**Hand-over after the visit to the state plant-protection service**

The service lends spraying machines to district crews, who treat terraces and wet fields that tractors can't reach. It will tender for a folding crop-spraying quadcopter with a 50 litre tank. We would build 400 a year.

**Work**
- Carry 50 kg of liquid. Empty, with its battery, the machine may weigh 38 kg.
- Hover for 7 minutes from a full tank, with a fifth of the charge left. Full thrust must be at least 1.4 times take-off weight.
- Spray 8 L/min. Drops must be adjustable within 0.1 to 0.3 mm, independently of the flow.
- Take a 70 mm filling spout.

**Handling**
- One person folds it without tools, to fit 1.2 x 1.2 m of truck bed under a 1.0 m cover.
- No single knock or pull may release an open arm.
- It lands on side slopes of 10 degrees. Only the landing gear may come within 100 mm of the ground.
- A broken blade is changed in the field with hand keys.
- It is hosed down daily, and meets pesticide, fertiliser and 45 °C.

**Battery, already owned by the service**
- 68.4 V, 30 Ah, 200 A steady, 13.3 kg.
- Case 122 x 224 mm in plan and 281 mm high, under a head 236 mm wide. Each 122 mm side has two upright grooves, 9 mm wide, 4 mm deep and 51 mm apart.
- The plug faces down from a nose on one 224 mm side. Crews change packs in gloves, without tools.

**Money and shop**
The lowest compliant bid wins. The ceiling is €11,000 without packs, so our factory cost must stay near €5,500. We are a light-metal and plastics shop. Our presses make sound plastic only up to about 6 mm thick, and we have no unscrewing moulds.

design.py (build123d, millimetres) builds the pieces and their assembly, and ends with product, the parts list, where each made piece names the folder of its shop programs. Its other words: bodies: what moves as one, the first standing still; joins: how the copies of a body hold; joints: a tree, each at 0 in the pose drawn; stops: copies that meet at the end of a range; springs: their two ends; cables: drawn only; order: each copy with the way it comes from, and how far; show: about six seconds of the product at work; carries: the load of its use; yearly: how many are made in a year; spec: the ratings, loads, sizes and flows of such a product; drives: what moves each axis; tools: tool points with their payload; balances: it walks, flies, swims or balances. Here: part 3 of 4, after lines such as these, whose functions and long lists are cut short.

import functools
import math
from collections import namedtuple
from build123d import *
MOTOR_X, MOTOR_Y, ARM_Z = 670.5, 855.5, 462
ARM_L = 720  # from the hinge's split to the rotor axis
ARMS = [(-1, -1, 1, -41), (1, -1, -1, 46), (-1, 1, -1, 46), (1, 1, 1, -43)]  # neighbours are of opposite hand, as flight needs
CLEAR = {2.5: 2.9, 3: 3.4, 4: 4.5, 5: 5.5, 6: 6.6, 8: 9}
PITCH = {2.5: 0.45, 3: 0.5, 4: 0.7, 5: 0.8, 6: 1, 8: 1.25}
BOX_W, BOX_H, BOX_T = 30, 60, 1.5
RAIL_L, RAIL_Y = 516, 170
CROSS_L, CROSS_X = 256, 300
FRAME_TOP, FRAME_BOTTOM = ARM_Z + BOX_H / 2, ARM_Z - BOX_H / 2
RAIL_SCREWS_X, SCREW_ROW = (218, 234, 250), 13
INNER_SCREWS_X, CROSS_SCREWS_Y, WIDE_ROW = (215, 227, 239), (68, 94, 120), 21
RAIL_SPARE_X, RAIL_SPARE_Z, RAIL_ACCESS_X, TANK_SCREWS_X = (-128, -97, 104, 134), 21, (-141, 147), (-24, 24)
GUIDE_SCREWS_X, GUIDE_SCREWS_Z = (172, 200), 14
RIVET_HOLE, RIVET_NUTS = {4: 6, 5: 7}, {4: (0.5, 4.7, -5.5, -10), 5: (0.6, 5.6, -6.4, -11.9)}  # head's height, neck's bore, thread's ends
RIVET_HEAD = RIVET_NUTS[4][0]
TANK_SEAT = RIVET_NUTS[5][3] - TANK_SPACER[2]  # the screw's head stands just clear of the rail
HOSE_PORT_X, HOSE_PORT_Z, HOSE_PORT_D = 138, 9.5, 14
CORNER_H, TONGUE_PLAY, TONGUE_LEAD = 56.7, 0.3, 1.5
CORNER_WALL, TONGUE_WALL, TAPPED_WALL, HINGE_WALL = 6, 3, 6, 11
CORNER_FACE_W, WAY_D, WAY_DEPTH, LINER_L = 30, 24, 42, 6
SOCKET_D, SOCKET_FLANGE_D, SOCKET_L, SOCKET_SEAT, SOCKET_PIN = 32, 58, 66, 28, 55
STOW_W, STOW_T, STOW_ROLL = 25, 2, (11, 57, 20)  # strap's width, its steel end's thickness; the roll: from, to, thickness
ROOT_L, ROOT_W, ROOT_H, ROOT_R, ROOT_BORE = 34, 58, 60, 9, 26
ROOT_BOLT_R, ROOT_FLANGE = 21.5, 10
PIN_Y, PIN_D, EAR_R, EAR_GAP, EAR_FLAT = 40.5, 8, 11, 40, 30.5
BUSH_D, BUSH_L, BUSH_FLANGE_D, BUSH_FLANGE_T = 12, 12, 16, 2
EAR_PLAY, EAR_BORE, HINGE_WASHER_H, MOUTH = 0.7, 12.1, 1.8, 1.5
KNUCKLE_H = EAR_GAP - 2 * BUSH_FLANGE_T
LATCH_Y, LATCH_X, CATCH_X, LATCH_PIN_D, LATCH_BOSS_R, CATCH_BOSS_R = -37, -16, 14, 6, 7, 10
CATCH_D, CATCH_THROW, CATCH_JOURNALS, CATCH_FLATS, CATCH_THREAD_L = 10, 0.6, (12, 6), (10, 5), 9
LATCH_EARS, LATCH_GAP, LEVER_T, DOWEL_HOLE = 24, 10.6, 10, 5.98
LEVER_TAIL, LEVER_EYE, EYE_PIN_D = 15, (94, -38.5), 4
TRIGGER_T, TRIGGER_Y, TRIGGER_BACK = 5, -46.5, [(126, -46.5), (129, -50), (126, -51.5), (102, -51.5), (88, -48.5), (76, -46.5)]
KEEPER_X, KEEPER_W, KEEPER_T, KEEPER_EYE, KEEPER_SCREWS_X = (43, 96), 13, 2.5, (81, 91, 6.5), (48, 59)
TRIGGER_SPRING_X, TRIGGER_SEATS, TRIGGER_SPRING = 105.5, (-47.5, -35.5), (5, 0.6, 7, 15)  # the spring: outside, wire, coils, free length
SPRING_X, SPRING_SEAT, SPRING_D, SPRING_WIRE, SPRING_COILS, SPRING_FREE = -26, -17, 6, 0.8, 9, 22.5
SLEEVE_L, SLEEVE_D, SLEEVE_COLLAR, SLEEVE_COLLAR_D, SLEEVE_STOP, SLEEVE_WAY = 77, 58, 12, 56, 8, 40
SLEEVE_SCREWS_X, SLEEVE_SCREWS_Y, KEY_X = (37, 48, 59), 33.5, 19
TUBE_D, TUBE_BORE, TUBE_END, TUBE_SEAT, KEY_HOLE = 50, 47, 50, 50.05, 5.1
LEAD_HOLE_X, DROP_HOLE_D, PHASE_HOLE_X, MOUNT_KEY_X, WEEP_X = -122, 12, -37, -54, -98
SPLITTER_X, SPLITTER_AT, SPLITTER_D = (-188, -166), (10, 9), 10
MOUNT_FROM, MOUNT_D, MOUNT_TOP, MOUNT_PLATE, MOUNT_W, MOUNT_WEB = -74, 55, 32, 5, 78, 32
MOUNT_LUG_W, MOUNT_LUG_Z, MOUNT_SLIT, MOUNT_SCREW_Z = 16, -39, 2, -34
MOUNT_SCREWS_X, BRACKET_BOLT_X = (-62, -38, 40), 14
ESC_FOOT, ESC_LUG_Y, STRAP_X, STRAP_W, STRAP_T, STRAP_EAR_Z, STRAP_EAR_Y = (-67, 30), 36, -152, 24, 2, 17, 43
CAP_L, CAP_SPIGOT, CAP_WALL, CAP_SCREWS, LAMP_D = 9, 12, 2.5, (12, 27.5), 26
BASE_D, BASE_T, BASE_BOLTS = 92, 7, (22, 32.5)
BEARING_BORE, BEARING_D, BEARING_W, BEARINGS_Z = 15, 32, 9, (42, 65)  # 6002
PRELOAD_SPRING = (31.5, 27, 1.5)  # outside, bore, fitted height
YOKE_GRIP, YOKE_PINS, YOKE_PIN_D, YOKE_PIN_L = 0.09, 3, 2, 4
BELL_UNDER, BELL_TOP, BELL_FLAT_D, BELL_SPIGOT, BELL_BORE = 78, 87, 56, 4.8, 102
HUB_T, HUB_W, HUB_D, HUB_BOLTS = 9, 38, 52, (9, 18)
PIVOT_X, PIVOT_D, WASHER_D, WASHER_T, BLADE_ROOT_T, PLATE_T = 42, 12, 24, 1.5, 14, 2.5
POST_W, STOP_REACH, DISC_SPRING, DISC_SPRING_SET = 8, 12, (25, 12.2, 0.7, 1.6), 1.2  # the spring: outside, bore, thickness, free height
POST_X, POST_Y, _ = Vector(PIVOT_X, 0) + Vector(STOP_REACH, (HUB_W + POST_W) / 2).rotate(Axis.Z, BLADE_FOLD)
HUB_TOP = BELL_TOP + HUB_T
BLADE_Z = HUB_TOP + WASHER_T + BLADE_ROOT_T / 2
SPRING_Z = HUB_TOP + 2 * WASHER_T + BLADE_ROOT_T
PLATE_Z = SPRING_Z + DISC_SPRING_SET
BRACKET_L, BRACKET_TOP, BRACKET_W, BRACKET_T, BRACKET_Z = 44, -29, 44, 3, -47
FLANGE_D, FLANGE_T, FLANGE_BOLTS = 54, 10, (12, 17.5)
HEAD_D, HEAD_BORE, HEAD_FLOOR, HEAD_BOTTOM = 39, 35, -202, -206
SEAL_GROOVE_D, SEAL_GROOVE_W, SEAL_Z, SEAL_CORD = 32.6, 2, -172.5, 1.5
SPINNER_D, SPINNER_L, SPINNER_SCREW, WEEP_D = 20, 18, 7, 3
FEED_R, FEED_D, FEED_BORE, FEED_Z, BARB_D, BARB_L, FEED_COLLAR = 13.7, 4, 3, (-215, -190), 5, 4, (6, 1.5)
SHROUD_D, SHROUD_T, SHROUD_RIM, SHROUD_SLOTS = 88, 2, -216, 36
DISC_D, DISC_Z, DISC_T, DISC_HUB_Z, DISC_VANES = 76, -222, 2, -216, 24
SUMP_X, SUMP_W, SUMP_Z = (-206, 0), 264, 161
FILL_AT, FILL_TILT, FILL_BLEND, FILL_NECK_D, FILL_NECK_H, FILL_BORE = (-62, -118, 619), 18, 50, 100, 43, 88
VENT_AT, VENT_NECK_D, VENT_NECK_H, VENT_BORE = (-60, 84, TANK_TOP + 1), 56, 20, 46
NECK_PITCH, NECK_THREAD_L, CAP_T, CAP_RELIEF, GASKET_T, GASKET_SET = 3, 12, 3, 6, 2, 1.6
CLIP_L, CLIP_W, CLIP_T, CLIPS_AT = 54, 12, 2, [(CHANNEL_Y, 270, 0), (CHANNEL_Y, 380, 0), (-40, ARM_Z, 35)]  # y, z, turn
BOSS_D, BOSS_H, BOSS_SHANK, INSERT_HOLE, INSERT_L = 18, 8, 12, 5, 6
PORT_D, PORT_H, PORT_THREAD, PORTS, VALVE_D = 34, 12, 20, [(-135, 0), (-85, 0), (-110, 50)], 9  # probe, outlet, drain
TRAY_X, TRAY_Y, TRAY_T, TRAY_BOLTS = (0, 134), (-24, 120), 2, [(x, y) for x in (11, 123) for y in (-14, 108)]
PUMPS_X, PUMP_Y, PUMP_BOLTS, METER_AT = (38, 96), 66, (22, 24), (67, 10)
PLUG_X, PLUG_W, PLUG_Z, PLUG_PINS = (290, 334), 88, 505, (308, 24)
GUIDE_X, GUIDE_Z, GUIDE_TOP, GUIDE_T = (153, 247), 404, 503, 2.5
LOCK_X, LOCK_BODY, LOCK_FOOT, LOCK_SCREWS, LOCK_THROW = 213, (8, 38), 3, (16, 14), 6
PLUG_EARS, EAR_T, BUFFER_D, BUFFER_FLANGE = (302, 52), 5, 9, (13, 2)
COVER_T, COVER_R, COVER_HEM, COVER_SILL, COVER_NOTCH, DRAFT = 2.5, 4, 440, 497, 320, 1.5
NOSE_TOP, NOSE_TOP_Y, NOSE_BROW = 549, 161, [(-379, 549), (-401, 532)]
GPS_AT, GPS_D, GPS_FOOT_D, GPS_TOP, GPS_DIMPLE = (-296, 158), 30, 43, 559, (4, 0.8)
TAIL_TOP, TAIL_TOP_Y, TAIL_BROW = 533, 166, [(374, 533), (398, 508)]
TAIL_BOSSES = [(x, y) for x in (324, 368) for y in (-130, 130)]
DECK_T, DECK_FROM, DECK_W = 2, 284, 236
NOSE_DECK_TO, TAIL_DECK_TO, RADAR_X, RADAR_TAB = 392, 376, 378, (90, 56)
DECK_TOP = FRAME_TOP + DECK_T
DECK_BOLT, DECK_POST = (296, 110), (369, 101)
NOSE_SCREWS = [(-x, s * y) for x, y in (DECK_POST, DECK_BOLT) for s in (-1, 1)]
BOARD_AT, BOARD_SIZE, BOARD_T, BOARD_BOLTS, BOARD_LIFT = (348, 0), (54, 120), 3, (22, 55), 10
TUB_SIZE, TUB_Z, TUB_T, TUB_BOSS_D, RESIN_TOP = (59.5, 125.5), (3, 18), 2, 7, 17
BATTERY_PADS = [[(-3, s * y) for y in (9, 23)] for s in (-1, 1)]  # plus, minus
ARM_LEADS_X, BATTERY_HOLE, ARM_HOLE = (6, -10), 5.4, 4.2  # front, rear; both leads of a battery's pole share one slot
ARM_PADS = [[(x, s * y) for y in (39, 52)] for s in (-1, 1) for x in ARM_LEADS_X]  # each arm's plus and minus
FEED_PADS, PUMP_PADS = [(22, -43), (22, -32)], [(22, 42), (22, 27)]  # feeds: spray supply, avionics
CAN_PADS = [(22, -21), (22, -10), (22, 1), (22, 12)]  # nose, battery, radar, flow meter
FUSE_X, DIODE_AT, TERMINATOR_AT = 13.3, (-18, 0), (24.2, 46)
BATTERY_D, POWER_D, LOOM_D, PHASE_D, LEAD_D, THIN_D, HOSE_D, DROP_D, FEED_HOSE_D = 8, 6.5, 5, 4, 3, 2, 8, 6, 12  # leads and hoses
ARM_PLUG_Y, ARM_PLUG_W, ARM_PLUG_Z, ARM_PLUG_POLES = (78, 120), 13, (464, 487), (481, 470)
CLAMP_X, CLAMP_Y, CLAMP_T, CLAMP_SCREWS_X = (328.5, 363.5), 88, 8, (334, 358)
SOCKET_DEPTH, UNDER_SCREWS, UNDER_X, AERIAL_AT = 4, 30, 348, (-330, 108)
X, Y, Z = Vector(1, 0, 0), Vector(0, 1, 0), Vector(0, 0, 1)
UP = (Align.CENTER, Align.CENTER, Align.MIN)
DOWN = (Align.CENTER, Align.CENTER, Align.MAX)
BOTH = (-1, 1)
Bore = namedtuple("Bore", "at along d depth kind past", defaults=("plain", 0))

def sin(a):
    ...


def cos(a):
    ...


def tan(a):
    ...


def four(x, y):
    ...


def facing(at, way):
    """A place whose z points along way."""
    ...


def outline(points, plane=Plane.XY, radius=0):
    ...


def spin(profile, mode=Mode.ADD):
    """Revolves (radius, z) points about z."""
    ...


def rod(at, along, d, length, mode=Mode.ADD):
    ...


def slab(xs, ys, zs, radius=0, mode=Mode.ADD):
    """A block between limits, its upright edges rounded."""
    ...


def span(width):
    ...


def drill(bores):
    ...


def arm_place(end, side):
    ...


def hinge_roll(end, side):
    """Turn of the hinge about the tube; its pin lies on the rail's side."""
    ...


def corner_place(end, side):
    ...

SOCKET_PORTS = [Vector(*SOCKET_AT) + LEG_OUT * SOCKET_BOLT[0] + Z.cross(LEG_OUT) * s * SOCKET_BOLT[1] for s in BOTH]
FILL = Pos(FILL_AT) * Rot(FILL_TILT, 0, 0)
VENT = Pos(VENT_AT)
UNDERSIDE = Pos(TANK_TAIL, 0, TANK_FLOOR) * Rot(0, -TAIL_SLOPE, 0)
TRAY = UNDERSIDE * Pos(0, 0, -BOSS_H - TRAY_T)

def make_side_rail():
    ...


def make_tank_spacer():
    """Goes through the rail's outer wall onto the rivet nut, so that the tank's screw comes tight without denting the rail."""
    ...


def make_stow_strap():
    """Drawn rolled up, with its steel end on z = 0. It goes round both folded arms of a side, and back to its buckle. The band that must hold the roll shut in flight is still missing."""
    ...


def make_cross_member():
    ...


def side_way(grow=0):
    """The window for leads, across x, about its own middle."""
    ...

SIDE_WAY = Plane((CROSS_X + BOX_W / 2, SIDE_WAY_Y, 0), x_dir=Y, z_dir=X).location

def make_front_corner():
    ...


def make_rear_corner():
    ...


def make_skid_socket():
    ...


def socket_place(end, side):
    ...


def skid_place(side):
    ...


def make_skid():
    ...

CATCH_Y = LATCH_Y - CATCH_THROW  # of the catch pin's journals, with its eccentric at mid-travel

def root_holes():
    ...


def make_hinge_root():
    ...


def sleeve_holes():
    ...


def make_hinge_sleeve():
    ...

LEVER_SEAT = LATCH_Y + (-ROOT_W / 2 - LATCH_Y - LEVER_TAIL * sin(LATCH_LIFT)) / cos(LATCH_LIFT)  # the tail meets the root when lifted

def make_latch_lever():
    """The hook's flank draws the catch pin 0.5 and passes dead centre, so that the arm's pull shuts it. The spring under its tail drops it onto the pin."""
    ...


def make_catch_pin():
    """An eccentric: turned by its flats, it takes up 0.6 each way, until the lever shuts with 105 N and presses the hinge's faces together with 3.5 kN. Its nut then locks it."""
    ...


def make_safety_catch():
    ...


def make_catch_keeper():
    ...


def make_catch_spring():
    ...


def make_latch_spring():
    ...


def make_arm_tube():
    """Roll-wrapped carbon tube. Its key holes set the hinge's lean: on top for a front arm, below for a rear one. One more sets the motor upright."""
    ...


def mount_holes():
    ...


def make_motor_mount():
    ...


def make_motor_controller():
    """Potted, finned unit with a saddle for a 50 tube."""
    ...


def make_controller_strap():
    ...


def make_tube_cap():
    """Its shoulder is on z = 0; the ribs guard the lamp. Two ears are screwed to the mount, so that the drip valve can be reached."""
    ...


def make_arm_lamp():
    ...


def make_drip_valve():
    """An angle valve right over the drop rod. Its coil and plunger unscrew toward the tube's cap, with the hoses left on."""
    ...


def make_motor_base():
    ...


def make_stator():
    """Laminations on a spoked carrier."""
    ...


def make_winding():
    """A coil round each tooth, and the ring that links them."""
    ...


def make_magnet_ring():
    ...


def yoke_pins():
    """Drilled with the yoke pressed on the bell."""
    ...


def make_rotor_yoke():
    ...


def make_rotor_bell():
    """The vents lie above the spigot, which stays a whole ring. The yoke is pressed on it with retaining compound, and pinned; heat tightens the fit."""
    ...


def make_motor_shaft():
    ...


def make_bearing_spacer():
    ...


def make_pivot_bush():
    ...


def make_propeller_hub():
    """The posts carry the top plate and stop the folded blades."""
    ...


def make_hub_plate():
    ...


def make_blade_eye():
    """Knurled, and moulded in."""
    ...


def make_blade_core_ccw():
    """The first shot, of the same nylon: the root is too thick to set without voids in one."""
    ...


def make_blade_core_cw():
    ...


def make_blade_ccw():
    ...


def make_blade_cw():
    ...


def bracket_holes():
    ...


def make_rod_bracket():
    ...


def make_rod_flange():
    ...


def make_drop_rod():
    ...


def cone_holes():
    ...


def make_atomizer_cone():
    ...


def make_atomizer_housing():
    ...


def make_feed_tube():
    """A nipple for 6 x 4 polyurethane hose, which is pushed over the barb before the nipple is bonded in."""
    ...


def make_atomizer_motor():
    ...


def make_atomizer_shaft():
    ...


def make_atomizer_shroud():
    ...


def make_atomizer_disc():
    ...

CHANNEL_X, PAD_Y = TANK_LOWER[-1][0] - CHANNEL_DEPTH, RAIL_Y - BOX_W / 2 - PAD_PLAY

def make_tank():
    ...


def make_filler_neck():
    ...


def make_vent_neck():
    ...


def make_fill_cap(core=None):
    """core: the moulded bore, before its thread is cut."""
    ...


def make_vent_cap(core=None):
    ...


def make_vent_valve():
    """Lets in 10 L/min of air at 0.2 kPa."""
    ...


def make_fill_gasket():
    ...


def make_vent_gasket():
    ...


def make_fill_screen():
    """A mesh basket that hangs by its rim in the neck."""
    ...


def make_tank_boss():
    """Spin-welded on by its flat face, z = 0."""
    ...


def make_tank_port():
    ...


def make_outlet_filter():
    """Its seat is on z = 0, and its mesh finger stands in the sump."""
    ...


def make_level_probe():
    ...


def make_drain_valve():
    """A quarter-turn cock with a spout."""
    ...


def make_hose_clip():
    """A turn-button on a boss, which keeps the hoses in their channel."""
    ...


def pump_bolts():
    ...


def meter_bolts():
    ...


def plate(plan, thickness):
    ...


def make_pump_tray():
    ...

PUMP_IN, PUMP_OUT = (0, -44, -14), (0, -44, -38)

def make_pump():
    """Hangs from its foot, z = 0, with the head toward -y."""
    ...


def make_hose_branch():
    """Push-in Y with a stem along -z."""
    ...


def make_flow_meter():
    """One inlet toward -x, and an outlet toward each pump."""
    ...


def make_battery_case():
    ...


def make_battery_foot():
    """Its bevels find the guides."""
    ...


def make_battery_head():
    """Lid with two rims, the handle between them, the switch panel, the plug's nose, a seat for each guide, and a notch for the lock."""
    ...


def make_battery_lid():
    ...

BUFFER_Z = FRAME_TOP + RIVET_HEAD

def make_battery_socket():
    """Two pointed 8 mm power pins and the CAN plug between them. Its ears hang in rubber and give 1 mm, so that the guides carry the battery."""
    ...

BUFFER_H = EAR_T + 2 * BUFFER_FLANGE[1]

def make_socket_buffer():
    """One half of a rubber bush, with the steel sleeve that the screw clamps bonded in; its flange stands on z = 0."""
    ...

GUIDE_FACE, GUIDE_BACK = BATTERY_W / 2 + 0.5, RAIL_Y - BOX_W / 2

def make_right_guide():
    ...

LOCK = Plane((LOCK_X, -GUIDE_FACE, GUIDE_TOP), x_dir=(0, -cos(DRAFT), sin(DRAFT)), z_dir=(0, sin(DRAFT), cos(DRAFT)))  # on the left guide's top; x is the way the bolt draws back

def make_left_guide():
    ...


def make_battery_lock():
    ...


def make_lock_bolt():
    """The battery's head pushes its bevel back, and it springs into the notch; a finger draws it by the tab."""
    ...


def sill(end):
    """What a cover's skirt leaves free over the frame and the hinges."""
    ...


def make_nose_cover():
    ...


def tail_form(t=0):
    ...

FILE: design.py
def make_tail_cover():
    with BuildPart() as part:
        add(tail_form())
        add(tail_form(COVER_T), mode=Mode.SUBTRACT)
        add(sill(1), mode=Mode.SUBTRACT)
        with Locations(*[(x, y, DECK_TOP) for x, y in TAIL_BOSSES]):
            Cone(3.6, 4.1, TAIL_TOP - COVER_T - DECK_TOP + 0.5, align=UP)
            Cone(1.8, 1.55, TAIL_TOP - COVER_T - DECK_TOP, align=UP, mode=Mode.SUBTRACT)
    return part.part


# ---------------------------------------------------------------- decks and electronics
def deck_plan(end, reach, holes, windows=(), wings=0, notch=None):
    with BuildSketch() as plan:
        with Locations((end * (DECK_FROM + reach) / 2, 0)):
            Rectangle(reach - DECK_FROM, DECK_W)
        if wings:
            with Locations((end * (reach - 30), 0)):
                Rectangle(60, wings)
        if notch:
            with Locations((end * DECK_FROM, 0)):
                Rectangle(2 * (notch[0] - DECK_FROM), notch[1], mode=Mode.SUBTRACT)
        fillet(plan.vertices(), 5)
        with Locations(*[(end * x, s * y) for x, y in (DECK_BOLT, DECK_POST) for s in BOTH]):
            Circle(CLEAR[4] / 2, mode=Mode.SUBTRACT)
        for x, y, d in holes:
            with Locations((x, y)):
                Circle(d / 2, mode=Mode.SUBTRACT)
        for x, y, w, h in windows:
            with Locations((x, y)):
                RectangleRounded(w, h, 5, mode=Mode.SUBTRACT)
    return plan.sketch


GROMMET_D, GROMMETS = 16, [(-UNDER_X, 76), (368, 76)]
NOSE_WAY, SOCKET_LEADS_X = (-340, 0, 20, 44), 327
# length, width, height, sockets; place
MODULES = {"Flight controller": ((44, 72, 18, 4), (-306, 0, DECK_TOP)), "Power module": ((38, 96, 26, 2), (-372, 0, DECK_TOP)),
           "Radio receiver": ((40, 46, 14, 2), (-330, -66, DECK_TOP)), "Positioning receiver": ((40, 46, 16, 2), (-330, 66, DECK_TOP)),
           "Spray hub": ((50, 50, 20, 5), (-345, 0, FRAME_BOTTOM)), "Avionics supply": ((40, 46, 14, 2), (-345, -74, FRAME_BOTTOM))}
BOLTED = {"Power module": 38, "Avionics supply": 17}  # screwed down on thermal paste, so that the plates and the frame take their heat


def module_bolts(name):
    x, y, _ = MODULES[name][1]
    return [(x, y + s * BOLTED[name]) for s in BOTH]


def nose_deck_plan():
    return deck_plan(-1, NOSE_DECK_TO, [(x, y, CLEAR[4]) for x, y in module_bolts("Power module")], [NOSE_WAY])


def tail_deck_plan():
    """Notched round the battery's socket."""
    return deck_plan(1, TAIL_DECK_TO, [(x, y, CLEAR[4]) for x, y in TAIL_BOSSES], wings=2 * TAIL_BOSSES[1][1] + 14, notch=(PLUG_X[1] + 3, 2 * PLUG_EARS[1] + 22))


def board_bolts():
    return [(BOARD_AT[0] + x, y) for x, y in four(*BOARD_BOLTS)]


def tail_floor_plan():
    holes = [(x, y, CLEAR[3]) for x, y in board_bolts()] + [(UNDER_X, s * UNDER_SCREWS, CLEAR[4]) for s in BOTH] + [(*GROMMETS[1], GROMMET_D)]
    holes += [(x, s * (CLAMP_Y + CLAMP_T / 2), CLEAR[3]) for x in CLAMP_SCREWS_X for s in BOTH]
    return deck_plan(1, TAIL_DECK_TO + 4, holes)


def nose_floor_plan():
    holes = [(x, y, CLEAR[4]) for x, y in [(-UNDER_X, s * UNDER_SCREWS) for s in BOTH] + module_bolts("Avionics supply")]
    return deck_plan(-1, RADAR_X - 2 * DECK_T, holes + [(AERIAL_AT[0], s * AERIAL_AT[1], CLEAR[6]) for s in BOTH] + [(*GROMMETS[0], GROMMET_D)])


def make_nose_deck():
    return plate(nose_deck_plan(), DECK_T)


def make_tail_deck():
    return plate(tail_deck_plan(), DECK_T)


def make_tail_floor():
    return plate(tail_floor_plan(), DECK_T)


RADAR_Z = 32


def make_nose_floor():
    """Its front tab is bent up to carry the forward radar."""
    t, (width, height) = DECK_T, RADAR_TAB
    with BuildPart() as part:
        extrude(nose_floor_plan(), amount=t)
        with BuildSketch(Plane.XZ) as section:
            add(outline([(2 * t - RADAR_X + 1, 0), (-RADAR_X, 0), (-RADAR_X, height), (t - RADAR_X, height), (t - RADAR_X, t), (2 * t - RADAR_X + 1, t)]))
            fillet([v for v in section.vertices() if v.X < 0.1 - RADAR_X and v.Y < 0.1], 2 * t)
            fillet([v for v in section.vertices() if abs(v.X - t + RADAR_X) < 0.1 and abs(v.Y - t) < 0.1], t)
        extrude(amount=width / 2, both=True)
        drill([Bore((-RADAR_X, s * UNDER_SCREWS, RADAR_Z), X, CLEAR[4], t) for s in BOTH])
    return part.part


def make_power_board():
    with BuildPart() as part:
        with BuildSketch():
            Rectangle(*BOARD_SIZE)
            with Locations(*four(*BOARD_BOLTS)):
                Circle(1.6, mode=Mode.SUBTRACT)
            with Locations(*sum(ARM_PADS, [])):
                Circle(ARM_HOLE / 2, mode=Mode.SUBTRACT)
            for (x, y0), (_, y1) in BATTERY_PADS:
                with Locations((x, (y0 + y1) / 2)):
                    SlotCenterToCenter(abs(y1 - y0), BATTERY_HOLE, rotation=90, mode=Mode.SUBTRACT)
        extrude(amount=BOARD_T)
    return part.part


def tub_form(t, top=TUB_Z[1]):
    """The outside of the board's tub, or with t the room in it; z = 0 is the tail floor."""
    (length, width), low = TUB_SIZE, TUB_Z[0] + t
    with BuildPart() as part:
        with BuildSketch(Plane.XY.offset(top)):
            RectangleRounded(*(size - 2 * t - 2 * (TUB_Z[1] - top) * tan(1) for size in (length, width)), 3 - t - (TUB_Z[1] - top) * tan(1))
        extrude(amount=low - top, taper=1)
    return part.part


def tub_bosses():
    """Feet for the screws; above the floor they carry the board on pegs."""
    r, floor = TUB_BOSS_D / 2, TUB_Z[0] + 1
    with BuildPart() as part:
        with Locations(*four(*BOARD_BOLTS)):
            Cone(r - 0.1, r, floor, align=UP)
            with Locations((0, 0, floor)):
                Cone(r, r - 0.15, BOARD_LIFT - floor, align=UP)
            with Locations((0, 0, BOARD_LIFT)):
                Cone(1.5, 1.4, BOARD_T + 1, align=UP)
    return part.part


def make_board_tub():
    with BuildPart() as part:
        add(tub_form(0))
        add(tub_form(TUB_T), mode=Mode.SUBTRACT)
        add(tub_bosses())
        with Locations(*four(*BOARD_BOLTS)):
            Cone(1.15, 1.05, BOARD_LIFT - 1.5, align=UP, mode=Mode.SUBTRACT)
    return part.part


def make_potting():
    """Poured over the board, its parts and the ends of its soldered leads."""
    with BuildPart() as part:
        add(tub_form(TUB_T, RESIN_TOP))
        add(tub_bosses(), mode=Mode.SUBTRACT)
        slab(*map(span, BOARD_SIZE), (BOARD_LIFT, BOARD_LIFT + BOARD_T), mode=Mode.SUBTRACT)
        for spots, size in (([(FUSE_X, y) for _, y in FEED_PADS + PUMP_PADS], (9, 4, 1.5)), ([DIODE_AT], (7, 10.5, 2.6)), ([TERMINATOR_AT], (3.5, 2, 1))):
            with Locations(*[(x, y, BOARD_LIFT + BOARD_T) for x, y in spots]):
                Box(*size, align=UP, mode=Mode.SUBTRACT)
        leads = [(sum(BATTERY_PADS, []), BATTERY_D), (sum(ARM_PADS, []), POWER_D), (FEED_PADS + PUMP_PADS, PHASE_D), (CAN_PADS, LEAD_D)]
        drill([Bore((*pad, RESIN_TOP), -Z, d, RESIN_TOP - BOARD_LIFT - BOARD_T) for pads, d in leads for pad in pads])
    return part.part


def make_arm_plug():
    """A keyed, sealed pair, mated; it lies along y from 0, with the board's half first."""
    length, height = ARM_PLUG_Y[1] - ARM_PLUG_Y[0], ARM_PLUG_Z[1] - ARM_PLUG_Z[0]
    with BuildPart() as part:
        slab(span(ARM_PLUG_W), (0, length), (0, height))
        chamfer(part.edges().filter_by(Axis.Y).group_by(Axis.Z)[0], 2.5)
        with Locations((0, length / 2, height)):
            Box(ARM_PLUG_W, 0.6, 2, mode=Mode.SUBTRACT)
    return part.part


def clamp_plan():
    (x0, x1), (low, top), half = CLAMP_X, (z - FRAME_BOTTOM for z in ARM_PLUG_Z), ARM_PLUG_W / 2 + 0.1
    with BuildSketch() as plan:
        add(outline([(x0, 0), (x1, 0), (x1, top + 3), (x0, top + 3)]))
        for x in ARM_LEADS_X:
            side_of = [(half, low), (half, top), (half - 0.6, top), (half - 0.6, top + 0.8), (half, top + 3)]
            add(outline([(BOARD_AT[0] + x + u, z) for u, z in side_of + [(-u, z) for u, z in side_of[::-1]]]), mode=Mode.SUBTRACT)
        with Locations(((x0 + x1) / 2, (low + 8) / 2)):
            RectangleRounded(x1 - x0 - 10, low - 16, 3, mode=Mode.SUBTRACT)
    return plan.sketch


def clamp_holes():
    return [Bore((x, 0, CLAMP_T / 2), Y, 2.2, 10) for x in CLAMP_SCREWS_X]


def make_lead_clamp():
    with BuildPart() as part:
        extrude(clamp_plan(), amount=CLAMP_T)
        drill(clamp_holes())
    return part.part


def module_socket(length, width, sockets, row, n):
    return row * length / 4, (n - (sockets - 1) / 2) * width / (sockets + 0.4)


def module(length, width, height, sockets, bolts=0):
    """A sealed, cased unit that stands on z = 0, with two rows of keyed sockets in its top; a wide one has fins between them."""
    spots = [module_socket(length, width, sockets, row, n) for row in BOTH for n in range(sockets)]
    fins = [y for y in range(-42, 43, 6) if width > 90 and all(abs(y - v) > 6 for _, v in spots)]
    with BuildPart() as part:
        slab(span(length), span(width), (0, height), 4)
        chamfer(part.edges().group_by(Axis.Z)[-1], 1)
        with Locations(*[(x, y, height) for x, y in spots]):
            Box(10, 6, SOCKET_DEPTH, align=DOWN, mode=Mode.SUBTRACT)
        for y in fins:
            slab(span(length), (y - 2, y + 2), (height / 2, height), mode=Mode.SUBTRACT)
        drill([Bore((0, s * bolts, 0), Z, 4, 7.5) for s in BOTH if bolts])
    return part.part


def make_radio_antenna():
    """Hangs from its shoulder, z = 0, clear of the frame and the tank."""
    with BuildPart() as part:
        spin([(0, 8), (3, 8), (3, 0), (5.5, 0), (5.5, -10), (4.5, -13), (4, -33), (2.5, -35), (0, -35)])
    return part.part


def make_radar():
    """Its back is on z = 0."""
    with BuildPart() as part:
        slab(span(46), span(80), (0, 7), 5)
        with BuildSketch(Plane.XY.offset(7)):
            RectangleRounded(44, 66, 5)
        extrude(amount=7, taper=12)
        drill([Bore((0, s * UNDER_SCREWS, 0), Z, 4, 8) for s in BOTH])
    return part.part


def make_camera():
    """Hangs from z = 0 and looks toward -x, between two pairs of lamps."""
    with BuildPart() as part:
        slab((-12, 16), span(104), (-26, 0), 5)
        rod((-12, 0, -13), -X, 22, 6)
        drill([Bore((-18, 0, -13), X, 15, 2)] + [Bore((-12, s * y, -13), X, 13, 2) for s in BOTH for y in (22, 38)] + [Bore((0, s * UNDER_SCREWS, 0), -Z, 4, 8) for s in BOTH])
    return part.part


def make_gnss_antenna():
    """Its top is on z = 0, bonded under the cover's boss."""
    with BuildPart() as part:
        Cylinder(12.5, 26, align=DOWN)
        rod((0, 0, -26), -Z, 8, 6)
    return part.part


# ---------------------------------------------------------------- standard parts
def sleeve(d, bore, length, edge=0):
    with BuildPart() as part:
        Cylinder(d / 2, length, align=UP)
        if edge:
            chamfer(part.edges().filter_by(GeomType.CIRCLE), edge)
        if bore:
            Hole(bore / 2)
    return part.part


def socket_recess(top, across, depth):
    extrude(outline([(across / 2 / cos(30) * cos(60 * k), across / 2 / cos(30) * sin(60 * k)) for k in range(6)], Plane.XY.offset(top)), amount=-depth, mode=Mode.SUBTRACT)


def cap_screw(d, length):
    """ISO 4762."""
    head, key = {2.5: (4.5, 2), 3: (5.5, 2.5), 4: (7, 3), 5: (8.5, 4), 6: (10, 5)}[d]
    with BuildPart() as part:
        spin([(0, -length), (0.4 * d, -length), (d / 2, 0.1 * d - length), (d / 2, 0), (head / 2, 0), (head / 2, 0.9 * d), (head / 2 - 0.1 * d, d), (0, d)])
        socket_recess(d, key, 0.55 * d)
    return part.part


def button_screw(d, length):
    """ISO 7380."""
    head, key = {3: (5.7, 2), 4: (7.6, 2.5), 5: (9.5, 3), 6: (10.5, 4), 8: (14, 5)}[d]
    with BuildPart() as part:
        spin([(0, -length), (0.4 * d, -length), (d / 2, 0.1 * d - length), (d / 2, 0), (head / 2, 0), (head / 2, 0.1 * d), (0.42 * head, 0.32 * d), (0.65 * key, 0.55 * d), (0, 0.55 * d)])
        socket_recess(0.55 * d, key, 0.35 * d)
    return part.part


def tapping_screw(d, length):
    with BuildPart() as part:
        spin([(0, -length), (0.1 * d, -length), (d / 2, 0.8 * d - length), (d / 2, 0), (0.95 * d, 0), (0.95 * d, 0.45 * d), (0.65 * d, 0.8 * d), (0, 0.8 * d)])
        with Locations((0, 0, 0.8 * d)):
            Box(d, 0.2 * d, 0.8 * d, mode=Mode.SUBTRACT)
            Box(0.2 * d, d, 0.8 * d, mode=Mode.SUBTRACT)
    return part.part


def hexagon(across, height, bore, stud=0):
    """A standoff; stud: the length of its male end."""
    with BuildPart() as part:
        with BuildSketch():
            RegularPolygon(across / 2, 6, major_radius=False)
        extrude(amount=height)
        if bore:
            rod((0, 0, height), -Z, bore, 12 if stud else height, Mode.SUBTRACT)
        if stud:
            rod((0, 0, 0), -Z, bore, stud)
    return part.part


def lock_nut(d):
    """ISO 10511."""
    across, height, whole = {4: (7, 3.2, 5), 5: (8, 4.7, 6.2), 6: (10, 5.2, 7)}[d]
    with BuildPart() as part:
        add(hexagon(across, height, 0))
        spin([(0, height), (0.47 * across, height), (0.4 * across, whole), (0, whole)])
        Hole(d / 2)
    return part.part


def make_hinge_pin():
    """Shoulder screw; the shoulder's end is on z = -ROOT_H."""
    with BuildPart() as part:
        spin([(0, -ROOT_H - 11), (2.5, -ROOT_H - 11), (3, -ROOT_H - 10.5), (3, -ROOT_H), (PIN_D / 2 - 0.02, -ROOT_H), (PIN_D / 2 - 0.02, 0), (6.5, 0), (6.5, 5), (6, 5.5), (0, 5.5)])
        socket_recess(5.5, 4, 3.3)
    return part.part


def make_hinge_bush():
    with BuildPart() as part:
        low, r = BUSH_FLANGE_T - BUSH_L, BUSH_D / 2 + 0.02
        spin([(PIN_D / 2, low), (r - 0.4, low), (r, low + 0.4), (r, 0), (BUSH_FLANGE_D / 2, 0), (BUSH_FLANGE_D / 2, BUSH_FLANGE_T), (PIN_D / 2, BUSH_FLANGE_T)])
    return part.part


def make_head_seal():
    with BuildPart() as part:
        Torus((SEAL_GROOVE_D + HEAD_BORE) / 4, SEAL_CORD / 2)
    return part.part


def coned_washer(d, bore, t, height):
    """Its inner edge stands on z = 0."""
    with BuildPart() as part:
        spin([(bore / 2, 0), (d / 2, height - t), (d / 2, height), (bore / 2, t)])
    return part.part


def rivet_nut(d):
    r, body, (head, neck, start, end) = d / 2, RIVET_HOLE[d] / 2 - 0.05, RIVET_NUTS[d]
    with BuildPart() as part:
        spin([(r, end), (body - 0.4, end), (body, end + 0.4), (body, 0), (body + 0.5, 0), (body + 0.5, head), (neck / 2, head), (neck / 2, start), (r, start)])
    return part.part


def make_tank_insert():
    with BuildPart() as part:
        Cylinder(INSERT_HOLE / 2, INSERT_L, align=DOWN)
        Hole(2)
    return part.part


def grommet(hole, panel, outside):
    r, big, flange = hole / 2, outside / 2, 2
    with BuildPart() as part:
        with BuildSketch(Plane.XZ) as section:
            add(outline([(r - 2, -flange), (big, -flange), (big, 0), (r, 0), (r, panel), (big, panel), (big, panel + flange), (r - 2, panel + flange)]))
            fillet(section.vertices().group_by(Axis.X)[-1], 0.4 * flange)
            fillet(section.vertices().group_by(Axis.X)[0], 0.2 * flange)
        revolve(axis=Axis.Z)
    return part.part


def make_cable_tie():
    with BuildPart() as part:
        add(sleeve(12, 10, 2.5))
        slab((5.3, 8.9), span(5), (0, 4.7))
    return part.part


def make_corner_liner():
    with BuildPart() as part:
        extrude(side_way(0.2), amount=-LINER_L)
        extrude(side_way(2), amount=1)
        extrude(side_way(-1), amount=LINER_L, both=True, mode=Mode.SUBTRACT)
    return part.part


def liner(hole, length, flange):
    r = hole / 2
    with BuildPart() as part:
        spin([(r - 1, -length), (r - 0.3, -length), (r + 0.2, 1 - length), (r + 0.2, 0), (flange / 2, 0), (flange / 2, 1), (r - 1, 1)])
    return part.part


# ---------------------------------------------------------------- where the copies go
def on(places, *within):
    return [place * inner for place in places for inner in within]


def heads(bores):
    """Screws that go into these holes from their mouths."""
    return [facing(b.at, -Vector(b.along)) for b in bores]


def at(points, z, way=Z):
    return [facing((x, y, z), way) for x, y in points]


def pair(x, y):
    return [(x, -y), (x, y)]


QUARTERS = [(end, side) for end, side, _, _ in ARMS]
ARM = [arm_place(*q) for q in QUARTERS]
HINGE = [arm * Pos(-ARM_L, 0, 0) * Rot(hinge_roll(*q), 0, 0) for arm, q in zip(ARM, QUARTERS)]
ROTOR = [Pos(end * MOTOR_X, side * MOTOR_Y, ARM_Z) * Rot(0, 0, angle) for end, side, _, angle in ARMS]
PIVOTS = [Rot(0, 0, turn) * Pos(PIVOT_X, 0, 0) for turn in (0, 180)]
CORNER = [corner_place(*q) for q in QUARTERS]
SOCKET = [socket_place(*q) for q in QUARTERS]
KEY_SIDE = [-side for _, side in QUARTERS]
CLIP_BOSSES = [Plane((CHANNEL_X, y, z), x_dir=(0, cos(turn), sin(turn)), z_dir=X).location for y, z, turn in CLIPS_AT]
TANK_BOSSES = CLIP_BOSSES + on([UNDERSIDE], *at(TRAY_BOLTS, 0, -Z))
TANK_NUTS = [facing((x, s * GUIDE_BACK, ARM_Z), Y * -s) for s in BOTH for x in TANK_SCREWS_X]
TANK_PORTS = [Pos(x, y, SUMP_Z) * Rot(0, 180, 0) for x, y in PORTS]

FITTINGS = on(TANK_PORTS, Pos(0, 0, PORT_H + GASKET_SET))
PUMPS = [TRAY * Pos(x, PUMP_Y, 0) for x in PUMPS_X]
METER = TRAY * Pos(*METER_AT, 0)
FILL_CAP, VENT_CAP = FILL * Pos(0, 0, FILL_NECK_H + GASKET_SET), VENT * Pos(0, 0, VENT_NECK_H + GASKET_SET)
FLOOR_Z = FRAME_BOTTOM - DECK_T
BOARD = Pos(*BOARD_AT, FRAME_BOTTOM + BOARD_LIFT)
GUIDE_NUTS = [facing((x, s * GUIDE_BACK, ARM_Z + r * GUIDE_SCREWS_Z), Y * -s) for s in BOTH for x in GUIDE_SCREWS_X for r in BOTH]
STOW_NUTS = [Plane((RAIL_SPARE_X[0], s * (RAIL_Y + BOX_W / 2), ARM_Z + RAIL_SPARE_Z), x_dir=-Z, z_dir=Y * s).location for s in BOTH]
UNDER_EAR = facing((0, PIN_Y, -ROOT_H / 2), -Z)
CAPS = on(ARM, Pos(TUBE_END, 0, 0) * Rot(0, 90, 0))
COVER_POST = NOSE_TOP - 2 * COVER_T - DECK_TOP
TUB = Pos(*BOARD_AT, FRAME_BOTTOM)
KEEPER = Plane((0, -SLEEVE_D / 2, 0), x_dir=X, z_dir=-Y).location
ARM_PLUGS = [Pos(BOARD_AT[0] + x, s * ARM_PLUG_Y[0], ARM_PLUG_Z[0]) * Rot(0, 0, 90 - 90 * s) for s in BOTH for x in ARM_LEADS_X]
SPLITTERS = [arm * facing((SPLITTER_X[0], end * side * SPLITTER_AT[0], SPLITTER_AT[1]), X) for arm, (end, side) in zip(ARM, QUARTERS)]


def cased(name):
    size, place = MODULES[name]
    return Pos(place) * module(*size, BOLTED.get(name, 0))


def copies(piece, places):
    return [place * piece for place in places]


if __name__ == "__main__":
    assembly = Compound(children=[
        *copies(make_side_rail(), [Pos(0, s * RAIL_Y, ARM_Z) * Rot(90 - 90 * s, 0, 0) for s in BOTH]),  # Side rail
        *copies(make_cross_member(), [Pos(s * CROSS_X, 0, ARM_Z) * Rot(0, 0, 90 - 90 * s) for s in BOTH]),  # Cross member
        *copies(make_front_corner(), CORNER[0::2]),  # Front corner
        *copies(make_rear_corner(), CORNER[1::2]),  # Rear corner
        *copies(button_screw(4, 8), on(CORNER, *[facing((x, RAIL_Y + BOX_W / 2, s * SCREW_ROW), Y) for x in RAIL_SCREWS_X for s in BOTH])),  # Rail screw
        *copies(button_screw(5, 8), on(CORNER, *[facing((x, RAIL_Y - BOX_W / 2, s * WIDE_ROW), -Y) for x in INNER_SCREWS_X for s in BOTH])),  # Inner rail screw
        *copies(button_screw(5, 8), on(CORNER, *[facing((CROSS_X + f * BOX_W / 2, y, s * WIDE_ROW), X * f) for f in BOTH for y in CROSS_SCREWS_Y for s in BOTH])),  # Cross screw
        *copies(make_corner_liner(), on(CORNER, SIDE_WAY)),  # Corner liner
        *copies(liner(WAY_D, LINER_L, 28), on(ARM, Pos(LEAD_HOLE_X, 0, TUBE_D / 2))),  # Cable liner
        *copies(make_skid_socket(), SOCKET),  # Skid socket
        *copies(cap_screw(6, 65), at([(e * p.X, s * p.Y) for e, s in QUARTERS for p in SOCKET_PORTS], ARM_Z + CORNER_H / 2)),  # Socket bolt
        *copies(make_skid(), [skid_place(s) for s in BOTH]),  # Skid
        *copies(button_screw(5, 40), on(SOCKET, facing((0, SOCKET_D / 2, -SOCKET_PIN), Y))),  # Skid bolt
        *copies(lock_nut(5), on(SOCKET, facing((0, -SOCKET_D / 2, -SOCKET_PIN), -Y))),  # Skid nut
        *copies(liner(WAY_D, HINGE_WALL + 1, ROOT_BORE - 0.5), on(HINGE, facing((-ROOT_L, 0, 0), X))),  # Hinge liner
        *copies(make_hinge_root(), HINGE),  # Hinge root
        *copies(cap_screw(6, 20), on(HINGE, *[Pos(ROOT_FLANGE - ROOT_L, 0, 0) * p for p in heads(root_holes()["bolts"])])),  # Root screw
        *copies(make_hinge_sleeve(), HINGE),  # Hinge sleeve
        *copies(make_hinge_bush(), on(HINGE, *[facing((0, PIN_Y, s * KNUCKLE_H / 2), Z * s) for s in BOTH])),  # Hinge bush
        *copies(make_hinge_pin(), on(HINGE, Pos(0, PIN_Y, ROOT_H / 2))),  # Hinge pin
        *copies(make_hinge_bush(), on(HINGE, UNDER_EAR)),  # Ear bush
        *copies(coned_washer(14, 6.4, 1.5, HINGE_WASHER_H), on(HINGE, UNDER_EAR * Pos(0, 0, BUSH_FLANGE_T + HINGE_WASHER_H) * Rot(180, 0, 0))),  # Hinge washer
        *copies(lock_nut(6), on(HINGE, UNDER_EAR * Pos(0, 0, BUSH_FLANGE_T + HINGE_WASHER_H))),  # Hinge nut
        *copies(make_latch_lever(), HINGE),  # Latch lever
        *copies(make_latch_spring(), on(HINGE, facing((SPRING_X, LEVER_SEAT, 0), Y))),  # Latch spring
        *copies(sleeve(LATCH_PIN_D, 0, LATCH_EARS, 0.5), on(HINGE, Pos(LATCH_X, LATCH_Y, -LATCH_EARS / 2))),  # Latch pin
        *copies(make_catch_pin(), on(HINGE, Pos(CATCH_X, CATCH_Y, 0))),  # Catch pin
        *copies(lock_nut(6), on(HINGE, facing((CATCH_X, CATCH_Y, -LATCH_EARS / 2), -Z))),  # Catch nut
        *copies(make_safety_catch(), on(HINGE, Pos(0, 0, -TRIGGER_T / 2))),  # Safety catch
        *copies(sleeve(EYE_PIN_D, 0, LEVER_T, 0.4), on(HINGE, Pos(*LEVER_EYE, -LEVER_T / 2))),  # Catch pivot
        *copies(make_catch_spring(), on(HINGE, facing((TRIGGER_SPRING_X, TRIGGER_SEATS[0], 0), Y))),  # Catch spring
        *copies(make_catch_keeper(), on(HINGE, KEEPER)),  # Catch keeper
        *copies(button_screw(4, 6), on(on(HINGE, KEEPER), *at([(x, 0) for x in KEEPER_SCREWS_X], KEEPER_T))),  # Keeper screw
        *copies(cap_screw(4, 16), on(HINGE, *heads(sleeve_holes()["clear"]))),  # Sleeve screw
        *copies(button_screw(5, 8), [hinge * facing((KEY_X, 0, s * ROOT_H / 2), Z * s) for hinge, s in zip(HINGE, KEY_SIDE)]),  # Key screw
        *copies(make_arm_tube(), ARM),  # Arm tube
        *copies(make_drip_valve(), ARM),  # Drip valve
        *copies(button_screw(4, 10), on(ARM, facing((0, MOUNT_D / 2, 0), Y))),  # Valve screw
        *copies(sleeve(SPLITTER_D, 0, SPLITTER_X[1] - SPLITTER_X[0], 1.5), SPLITTERS),  # Loom splitter
        *copies(make_motor_mount(), ARM),  # Motor mount
        *copies(cap_screw(4, 16), on(ARM, *heads(mount_holes()["lugs"][:3]))),  # Mount screw
        *copies(button_screw(5, 10), on(ARM, Pos(MOUNT_KEY_X, 0, MOUNT_TOP))),  # Mount key screw
        *copies(make_tube_cap(), CAPS),  # Tube cap
        *copies(button_screw(3, 8), on(CAPS, *at(pair(-CAP_SCREWS[1], CAP_SCREWS[0]), CAP_WALL))),  # Cap screw
        *copies(make_arm_lamp(), CAPS),  # Arm lamp
        *copies(make_motor_controller(), ARM),  # Motor controller
        *copies(make_controller_strap(), on(ARM, Pos(STRAP_X, 0, 0))),  # Controller strap
        *copies(cap_screw(4, 10), on(ARM, *at(pair(STRAP_X, ESC_LUG_Y), STRAP_EAR_Z - STRAP_T, -Z))),  # Strap screw
        *copies(cap_screw(4, 10), on(ARM, *at(pair(*ESC_FOOT), MOUNT_TOP + 5))),  # Controller screw
        *copies(make_motor_base(), ARM),  # Motor base
        *copies(cap_screw(5, 12), on(ARM, *at(four(*BASE_BOLTS), MOUNT_TOP - MOUNT_PLATE, -Z))),  # Motor screw
        *copies(liner(DROP_HOLE_D, -MOUNT_LUG_Z - TUBE_D / 2, 15), on(ARM, Pos(PHASE_HOLE_X, 0, MOUNT_TOP + BASE_T))),  # Phase liner
        *copies(sleeve(*PRELOAD_SPRING), on(ARM, Pos(0, 0, BEARINGS_Z[1] - PRELOAD_SPRING[2]))),  # Preload spring
        *copies(make_stator(), ARM),  # Stator
        *copies(make_winding(), ARM),  # Winding
        *copies(sleeve(BEARING_D, 20.8, BEARING_W, 0.3), on(ARM, *[Pos(0, 0, z) for z in BEARINGS_Z])),  # Bearing outer ring
        *copies(sleeve(20.4, BEARING_BORE, BEARING_W), on(ARM, *[Pos(0, 0, z) for z in BEARINGS_Z])),  # Bearing inner ring
        *copies(make_bearing_spacer(), on(ROTOR, Pos(0, 0, BEARINGS_Z[0] + BEARING_W))),  # Bearing spacer
        *copies(sleeve(20, 15.1, BELL_UNDER - BEARINGS_Z[1] - BEARING_W), on(ROTOR, Pos(0, 0, BEARINGS_Z[1] + BEARING_W))),  # Bell shim
        *copies(make_motor_shaft(), ROTOR),  # Motor shaft
        *copies(sleeve(18, 6.4, 1.6), on(ROTOR, Pos(0, 0, BEARINGS_Z[0] - 1.6))),  # Thrust washer
        *copies(button_screw(6, 12), on(ROTOR, facing((0, 0, BEARINGS_Z[0] - 1.6), -Z))),  # Thrust screw
        *copies(make_rotor_bell(), ROTOR),  # Rotor bell
        *copies(make_rotor_yoke(), ROTOR),  # Rotor yoke
        *copies(sleeve(YOKE_PIN_D, 0, YOKE_PIN_L, 0.2), on(ROTOR, *[facing(b.at, b.along) for b in yoke_pins()])),  # Yoke pin
        *copies(make_magnet_ring(), ROTOR),  # Magnet ring
        *copies(make_propeller_hub(), ROTOR),  # Propeller hub
        *copies(cap_screw(5, 16), on(ROTOR, *at(four(*HUB_BOLTS), HUB_TOP))),  # Hub screw
        *copies(make_pivot_bush(), on(on(ROTOR, *PIVOTS), Pos(0, 0, HUB_TOP))),  # Pivot bush
        *copies(sleeve(WASHER_D, PIVOT_D + 0.2, WASHER_T), on(on(ROTOR, *PIVOTS), Pos(0, 0, HUB_TOP), Pos(0, 0, SPRING_Z - WASHER_T))),  # Blade washer
        *copies(coned_washer(*DISC_SPRING), on(on(ROTOR, *PIVOTS), Pos(0, 0, SPRING_Z))),  # Blade spring
        *copies(make_blade_core_ccw(), on(on(ROTOR[0::3], *PIVOTS), Pos(0, 0, BLADE_Z))),  # Blade core CCW
        *copies(make_blade_core_cw(), on(on(ROTOR[1:3], *PIVOTS), Pos(0, 0, BLADE_Z))),  # Blade core CW
        *copies(make_blade_ccw(), on(on(ROTOR[0::3], *PIVOTS), Pos(0, 0, BLADE_Z))),  # Blade CCW
        *copies(make_blade_cw(), on(on(ROTOR[1:3], *PIVOTS), Pos(0, 0, BLADE_Z))),  # Blade CW
        *copies(make_blade_eye(), on(on(ROTOR, *PIVOTS), Pos(0, 0, BLADE_Z - BLADE_ROOT_T / 2))),  # Blade eye
        *copies(make_hub_plate(), on(ROTOR, Pos(0, 0, PLATE_Z))),  # Hub plate
        *copies(button_screw(8, 30), on(on(ROTOR, *PIVOTS), Pos(0, 0, PLATE_Z + PLATE_T))),  # Blade bolt
        *copies(button_screw(4, 10), on(ROTOR, *at([(s * POST_X, 0) for s in BOTH], PLATE_Z + PLATE_T))),  # Plate screw
        *copies(liner(DROP_HOLE_D, -MOUNT_LUG_Z - TUBE_D / 2, 15), on(ARM, facing((0, 0, MOUNT_LUG_Z), -Z))),  # Drop liner
        *copies(make_rod_bracket(), ARM),  # Rod bracket
        *copies(cap_screw(4, 30), on(ARM, *heads(bracket_holes()[:2]))),  # Bracket bolt
        *copies(lock_nut(4), on(ARM, *[facing((s * BRACKET_BOLT_X, MOUNT_LUG_W / 2 + BRACKET_T, MOUNT_SCREW_Z), Y) for s in BOTH])),  # Bracket nut
        *copies(make_rod_flange(), ARM),  # Rod flange
        *copies(cap_screw(4, 12), on(ARM, *at(four(*FLANGE_BOLTS), BRACKET_Z + BRACKET_T))),  # Flange screw
        *copies(make_drop_rod(), ARM),  # Drop rod
        *copies(make_atomizer_cone(), ARM),  # Atomizer cone
        *copies(make_head_seal(), on(ARM, Pos(0, 0, SEAL_Z))),  # Atomizer seal
        *copies(make_atomizer_housing(), ARM),  # Atomizer housing
        *copies(cap_screw(2.5, 8), on(ARM, *heads(cone_holes()))),  # Cone screw
        *copies(make_feed_tube(), on(ARM, Pos(FEED_R, 0, 0))),  # Feed tube
        *copies(make_atomizer_motor(), ARM),  # Atomizer motor
        *copies(make_atomizer_shaft(), ARM),  # Atomizer shaft
        *copies(make_atomizer_shroud(), ARM),  # Atomizer shroud
        *copies(button_screw(3, 10), on(ARM, *at(pair(0, SPINNER_SCREW), HEAD_BOTTOM - SHROUD_T, -Z))),  # Atomizer screw
        *copies(make_atomizer_disc(), ARM),  # Atomizer disc
        *copies(lock_nut(4), on(ARM, facing((0, 0, DISC_Z), -Z))),  # Disc nut
        make_tank(),  # Tank-1
        FILL * make_filler_neck(),  # Filler neck-1
        VENT * make_vent_neck(),  # Vent neck-1
        FILL * Pos(0, 0, FILL_NECK_H) * make_fill_screen(),  # Fill screen-1
        FILL_CAP * make_fill_cap(),  # Fill cap-1
        FILL_CAP * Pos(0, 0, -GASKET_T) * make_fill_gasket(),  # Fill gasket-1
        VENT_CAP * make_vent_cap(),  # Vent cap-1
        VENT_CAP * Pos(0, 0, -GASKET_T) * make_vent_gasket(),  # Vent gasket-1
        VENT_CAP * make_vent_valve(),  # Vent valve-1
        *copies(make_tank_boss(), TANK_BOSSES),  # Tank boss
        *copies(make_tank_insert(), on(TANK_BOSSES, Pos(0, 0, BOSS_H))),  # Tank insert
        *copies(make_hose_clip(), on(CLIP_BOSSES, Pos(0, 0, BOSS_H))),  # Hose clip
        *copies(button_screw(4, 8), on(CLIP_BOSSES, Pos(0, 0, BOSS_H + CLIP_T))),  # Clip screw
        *copies(rivet_nut(5), TANK_NUTS),  # Tank nut
        *copies(make_tank_spacer(), on(TANK_NUTS, Pos(0, 0, TANK_SEAT))),  # Tank spacer
        *copies(button_screw(5, 40), on(TANK_NUTS, facing((0, 0, TANK_SEAT), -Z))),  # Tank screw
        *copies(make_tank_port(), TANK_PORTS),  # Tank port
        *copies(sleeve(26, PORT_THREAD, GASKET_T), on(TANK_PORTS, Pos(0, 0, PORT_H))),  # Port seal
        FITTINGS[0] * make_level_probe(),  # Level probe-1
        FITTINGS[1] * make_outlet_filter(),  # Outlet filter-1
        FITTINGS[2] * make_drain_valve(),  # Drain valve-1
        TRAY * make_pump_tray(),  # Pump tray-1
        *copies(cap_screw(4, 8), on(TANK_BOSSES[len(CLIP_BOSSES):], Pos(0, 0, BOSS_H + TRAY_T))),  # Tray screw
        *copies(make_pump(), PUMPS),  # Pump
        METER * make_flow_meter(),  # Flow meter-1
        *copies(button_screw(4, 8), on([TRAY], *at(pump_bolts() + meter_bolts(), TRAY_T))),  # Pump screw
        *copies(sleeve(12, 8, 21), on(PUMPS, facing(Vector(PUMP_IN) + Y * 10, -Y))),  # Suction hose
        *copies(make_hose_branch(), on(PUMPS, Pos(PUMP_OUT) * Rot(90, 0, 0))),  # Hose branch
        make_left_guide(),  # Left guide-1
        make_right_guide(),  # Right guide-1
        *copies(rivet_nut(4), GUIDE_NUTS),  # Guide nut
        *copies(button_screw(4, 12), on(GUIDE_NUTS, Pos(0, 0, GUIDE_T))),  # Guide screw
        *copies(rivet_nut(4), STOW_NUTS),  # Stow nut
        *copies(make_stow_strap(), on(STOW_NUTS, Pos(0, 0, RIVET_HEAD))),  # Stow strap
        *copies(button_screw(4, 12), on(STOW_NUTS, Pos(0, 0, RIVET_HEAD + STOW_T))),  # Stow screw
        LOCK.location * make_battery_lock(),  # Battery lock-1
        LOCK.location * make_lock_bolt(),  # Lock bolt-1
        *copies(button_screw(4, 12), on([LOCK.location], *at(pair(*LOCK_SCREWS), LOCK_FOOT))),  # Lock screw
        *copies(lock_nut(4), on([LOCK.location], *at(pair(*LOCK_SCREWS), -GUIDE_T, -Z))),  # Lock nut
        make_battery_case(),  # Battery case-1
        make_battery_foot(),  # Battery foot-1
        make_battery_head(),  # Battery head-1
        make_battery_lid(),  # Battery lid-1
        make_battery_socket(),  # Battery socket-1
        *copies(rivet_nut(4), at(pair(*PLUG_EARS), FRAME_TOP)),  # Plug nut
        *copies(make_socket_buffer(), at(pair(*PLUG_EARS), BUFFER_Z) + at(pair(*PLUG_EARS), BUFFER_Z + BUFFER_H, -Z)),  # Socket buffer
        *copies(button_screw(4, 20), at(pair(*PLUG_EARS), BUFFER_Z + BUFFER_H)),  # Plug screw
        Pos(0, 0, FRAME_TOP) * make_nose_deck(),  # Nose deck-1
        Pos(0, 0, FRAME_TOP) * make_tail_deck(),  # Tail deck-1
        Pos(0, 0, FLOOR_Z) * make_nose_floor(),  # Nose floor-1
        Pos(0, 0, FLOOR_Z) * make_tail_floor(),  # Tail floor-1
        *copies(cap_screw(4, 70), at(four(*DECK_BOLT), FLOOR_Z, -Z)),  # Deck bolt
        *copies(lock_nut(4), at(pair(*DECK_BOLT), DECK_TOP)),  # Deck nut
        *copies(hexagon(7, BOX_H, 4), at(four(*DECK_POST), FRAME_BOTTOM)),  # Deck post
        *copies(button_screw(4, 8), at(four(*DECK_POST), FLOOR_Z, -Z) + at(pair(*DECK_POST), DECK_TOP)),  # Post screw
        *copies(hexagon(7, COVER_POST, 4, 8), at(NOSE_SCREWS[:2], DECK_TOP)),  # Front cover post
        *copies(hexagon(7, COVER_POST, 4), at(NOSE_SCREWS[2:], DECK_TOP)),  # Rear cover post
        *copies(grommet(GROMMET_D, DECK_T, 21), at(GROMMETS, FLOOR_Z)),  # Grommet
        Pos(*GROMMETS[1], FRAME_BOTTOM + 2) * make_cable_tie(),  # Cable tie-1
        *copies(grommet(HOSE_PORT_D, BOX_T, 18), [facing((HOSE_PORT_X, s * GUIDE_BACK, ARM_Z + r * HOSE_PORT_Z), Y * s) for s in BOTH for r in BOTH]),  # Hose grommet
        BOARD * make_power_board(),  # Power board-1
        TUB * make_board_tub(),  # Board tub-1
        TUB * make_potting(),  # Potting-1
        *copies(tapping_screw(2.9, 9.5), at(board_bolts(), FLOOR_Z, -Z)),  # Board screw
        *copies(make_arm_plug(), ARM_PLUGS),  # Arm plug
        *copies(make_lead_clamp(), [Pos(0, y, FRAME_BOTTOM) * Rot(90, 0, 0) for y in (-CLAMP_Y, CLAMP_Y + CLAMP_T)]),  # Lead clamp
        *copies(tapping_screw(2.9, 9.5), at([p for x in CLAMP_SCREWS_X for p in pair(x, CLAMP_Y + CLAMP_T / 2)], FLOOR_Z, -Z)),  # Clamp screw
        cased("Flight controller"),  # Flight controller-1
        cased("Power module"),  # Power module-1
        cased("Radio receiver"),  # Radio receiver-1
        cased("Positioning receiver"),  # Positioning receiver-1
        cased("Spray hub"),  # Spray hub-1
        cased("Avionics supply"),  # Avionics supply-1
        *copies(button_screw(4, 8), at(module_bolts("Power module"), FRAME_TOP, -Z) + at(module_bolts("Avionics supply"), FLOOR_Z, -Z)),  # Module screw
        *copies(make_radio_antenna(), at(pair(*AERIAL_AT), FLOOR_Z)),  # Radio antenna
        *copies(hexagon(10, 3, 6), at(pair(*AERIAL_AT), FRAME_BOTTOM)),  # Antenna nut
        *copies(make_radar(), [Pos(-RADAR_X, 0, FLOOR_Z + RADAR_Z) * Rot(0, -90, 0), Pos(UNDER_X, 0, FLOOR_Z) * Rot(180, 0, 0)]),  # Radar
        Pos(-UNDER_X, 0, FLOOR_Z) * make_camera(),  # Camera-1
        *copies(button_screw(4, 8), at(pair(DECK_T - RADAR_X, UNDER_SCREWS), FLOOR_Z + RADAR_Z, X) + at(four(UNDER_X, UNDER_SCREWS), FRAME_BOTTOM)),  # Sensor screw
        *copies(make_gnss_antenna(), at(pair(*GPS_AT), GPS_TOP - COVER_T)),  # Positioning antenna
        make_nose_cover(),  # Nose cover-1
        *copies(button_screw(4, 8), at(NOSE_SCREWS, NOSE_TOP - COVER_T)),  # Nose screw
        make_tail_cover(),  # Tail cover-1
        *copies(tapping_screw(4.2, 13), at(TAIL_BOSSES, FRAME_TOP, -Z)),  # Tail screw
    ])


# ---------------------------------------------------------------- product
def made(name, material, finish, **more):
    return {name: {"folder": name.lower().replace(" ", "_"), "material": material, "finish": finish, **more}}


def bought(name, what, material, finish, grams, **more):
    return {name: {"bought": what, "material": material, "finish": finish, "grams": grams, **more}}


def standard(what, *names, finish="black zinc steel"):
    return {name: {"bought": what, "finish": finish} for name in names}


def thread(male, d, start, end, pitch=None):
    return {"male": male, "d": d, "pitch": pitch or PITCH[d], "from": list(start), "to": list(end)}


def axial(male, d, z0, z1, pitch=None):
    return thread(male, d, (0, 0, z0), (0, 0, z1), pitch)


def tapped(d, points, z0, z1):
    return [thread(False, d, (x, y, z0), (x, y, z1)) for x, y in points]


def some(name, *numbers):
    return [f"{name}-{n}" for n in numbers]


def every(name, count):
    return some(name, *range(1, count + 1))


def of(k, name, count=1):
    """The copies on arm k."""
    return some(name, *range(k * count + 1, (k + 1) * count + 1))


def one(k, name):
    return f"{name}-{k + 1}"


def blades(k):
    """Eye, core and skin of each."""
    hand = "CCW" if ARMS[k][2] > 0 else "CW"
    return list(zip(of(k, "Blade eye", 2), of(k // 2, f"Blade core {hand}", 2), of(k // 2, f"Blade {hand}", 2)))


def point(place, *p):
    return (place * Pos(*p)).position


def way(place, v):
    return (place * Pos(v)).position - place.position


ALU, BLACK, GREY, ORANGE, WHITE = "aluminium 6061-T6", "#1f2022 anodised aluminium", "#3a3b3d anodised aluminium", "#d9701f plastic", "#e6e6e4 plastic"
PLASTIC, SHEET = "#1d1d1f plastic", "aluminium 5052-H32"
STATOR_UNIT, SPINNER = "wound stator 99 x 23, 36 slots, 60 rpm/V, 68.4 V, 72 A rated, 140 A peak", "sealed brushless motor 20 x 18, 24 V 60 W, 12000 rpm"
BUSH, DOWEL = "flanged solid bronze bush 8 x 12 x 12, flange 16 x 2", "hardened dowel pin 6 m6 x 24, steel, ISO 8734"
DROP_LINER, BATTERY_LOCK = "flanged rubber cable sleeve for a 12 mm hole, 10 bore, 14 long", "spring slam latch, 10 mm bolt, 6 mm throw, 8 N spring, 1000 N"
RIVET_NUT = "blind rivet nut M{}, reduced head, sheet 0.5-3, steel"
PACK = "lithium battery pack 18S 68.4 V 30 Ah, with protection, thermistor, switch and CAN"
pieces = {
    **made("Side rail", ALU, GREY), **made("Cross member", ALU, GREY), **made("Front corner", ALU, BLACK), **made("Rear corner", ALU, BLACK),
    **made("Skid socket", ALU, BLACK), **made("Skid", "aluminium 6063-T6", GREY), **made("Hinge root", ALU, BLACK), **made("Hinge sleeve", ALU, BLACK),
    **made("Latch lever", "aluminium 7075-T6", BLACK), **made("Latch spring", "stainless steel 304", "stainless steel"),
    **made("Catch pin", "stainless steel 303", "stainless steel", threads=[axial(True, 6, -LATCH_EARS / 2 + 1, -LATCH_EARS / 2 - CATCH_THREAD_L)]),
    **made("Safety catch", ALU, BLACK), **made("Catch spring", "stainless steel 304", "stainless steel"), **made("Catch keeper", "stainless steel 304", "blackened steel"),
    **made("Motor mount", ALU, BLACK), **made("Controller strap", SHEET, BLACK), **made("Tube cap", "PA6-GF30", PLASTIC),
    **made("Motor base", ALU, BLACK), **made("Motor shaft", "stainless steel 420", "stainless steel"), **made("Bearing spacer", "stainless steel 303", "stainless steel"),
    **made("Rotor bell", ALU, BLACK), **made("Rotor yoke", "mild steel S235", "#1f2022 paint"), **made("Propeller hub", "aluminium 7075-T6", BLACK),
    **made("Hub plate", ALU, BLACK), **made("Pivot bush", "stainless steel 303", "stainless steel"), **made("Blade eye", "stainless steel 303", "stainless steel"),
    **made("Blade CCW", "PA6-GF30", PLASTIC), **made("Blade CW", "PA6-GF30", PLASTIC), **made("Blade core CCW", "PA6-GF30", PLASTIC), **made("Blade core CW", "PA6-GF30", PLASTIC),
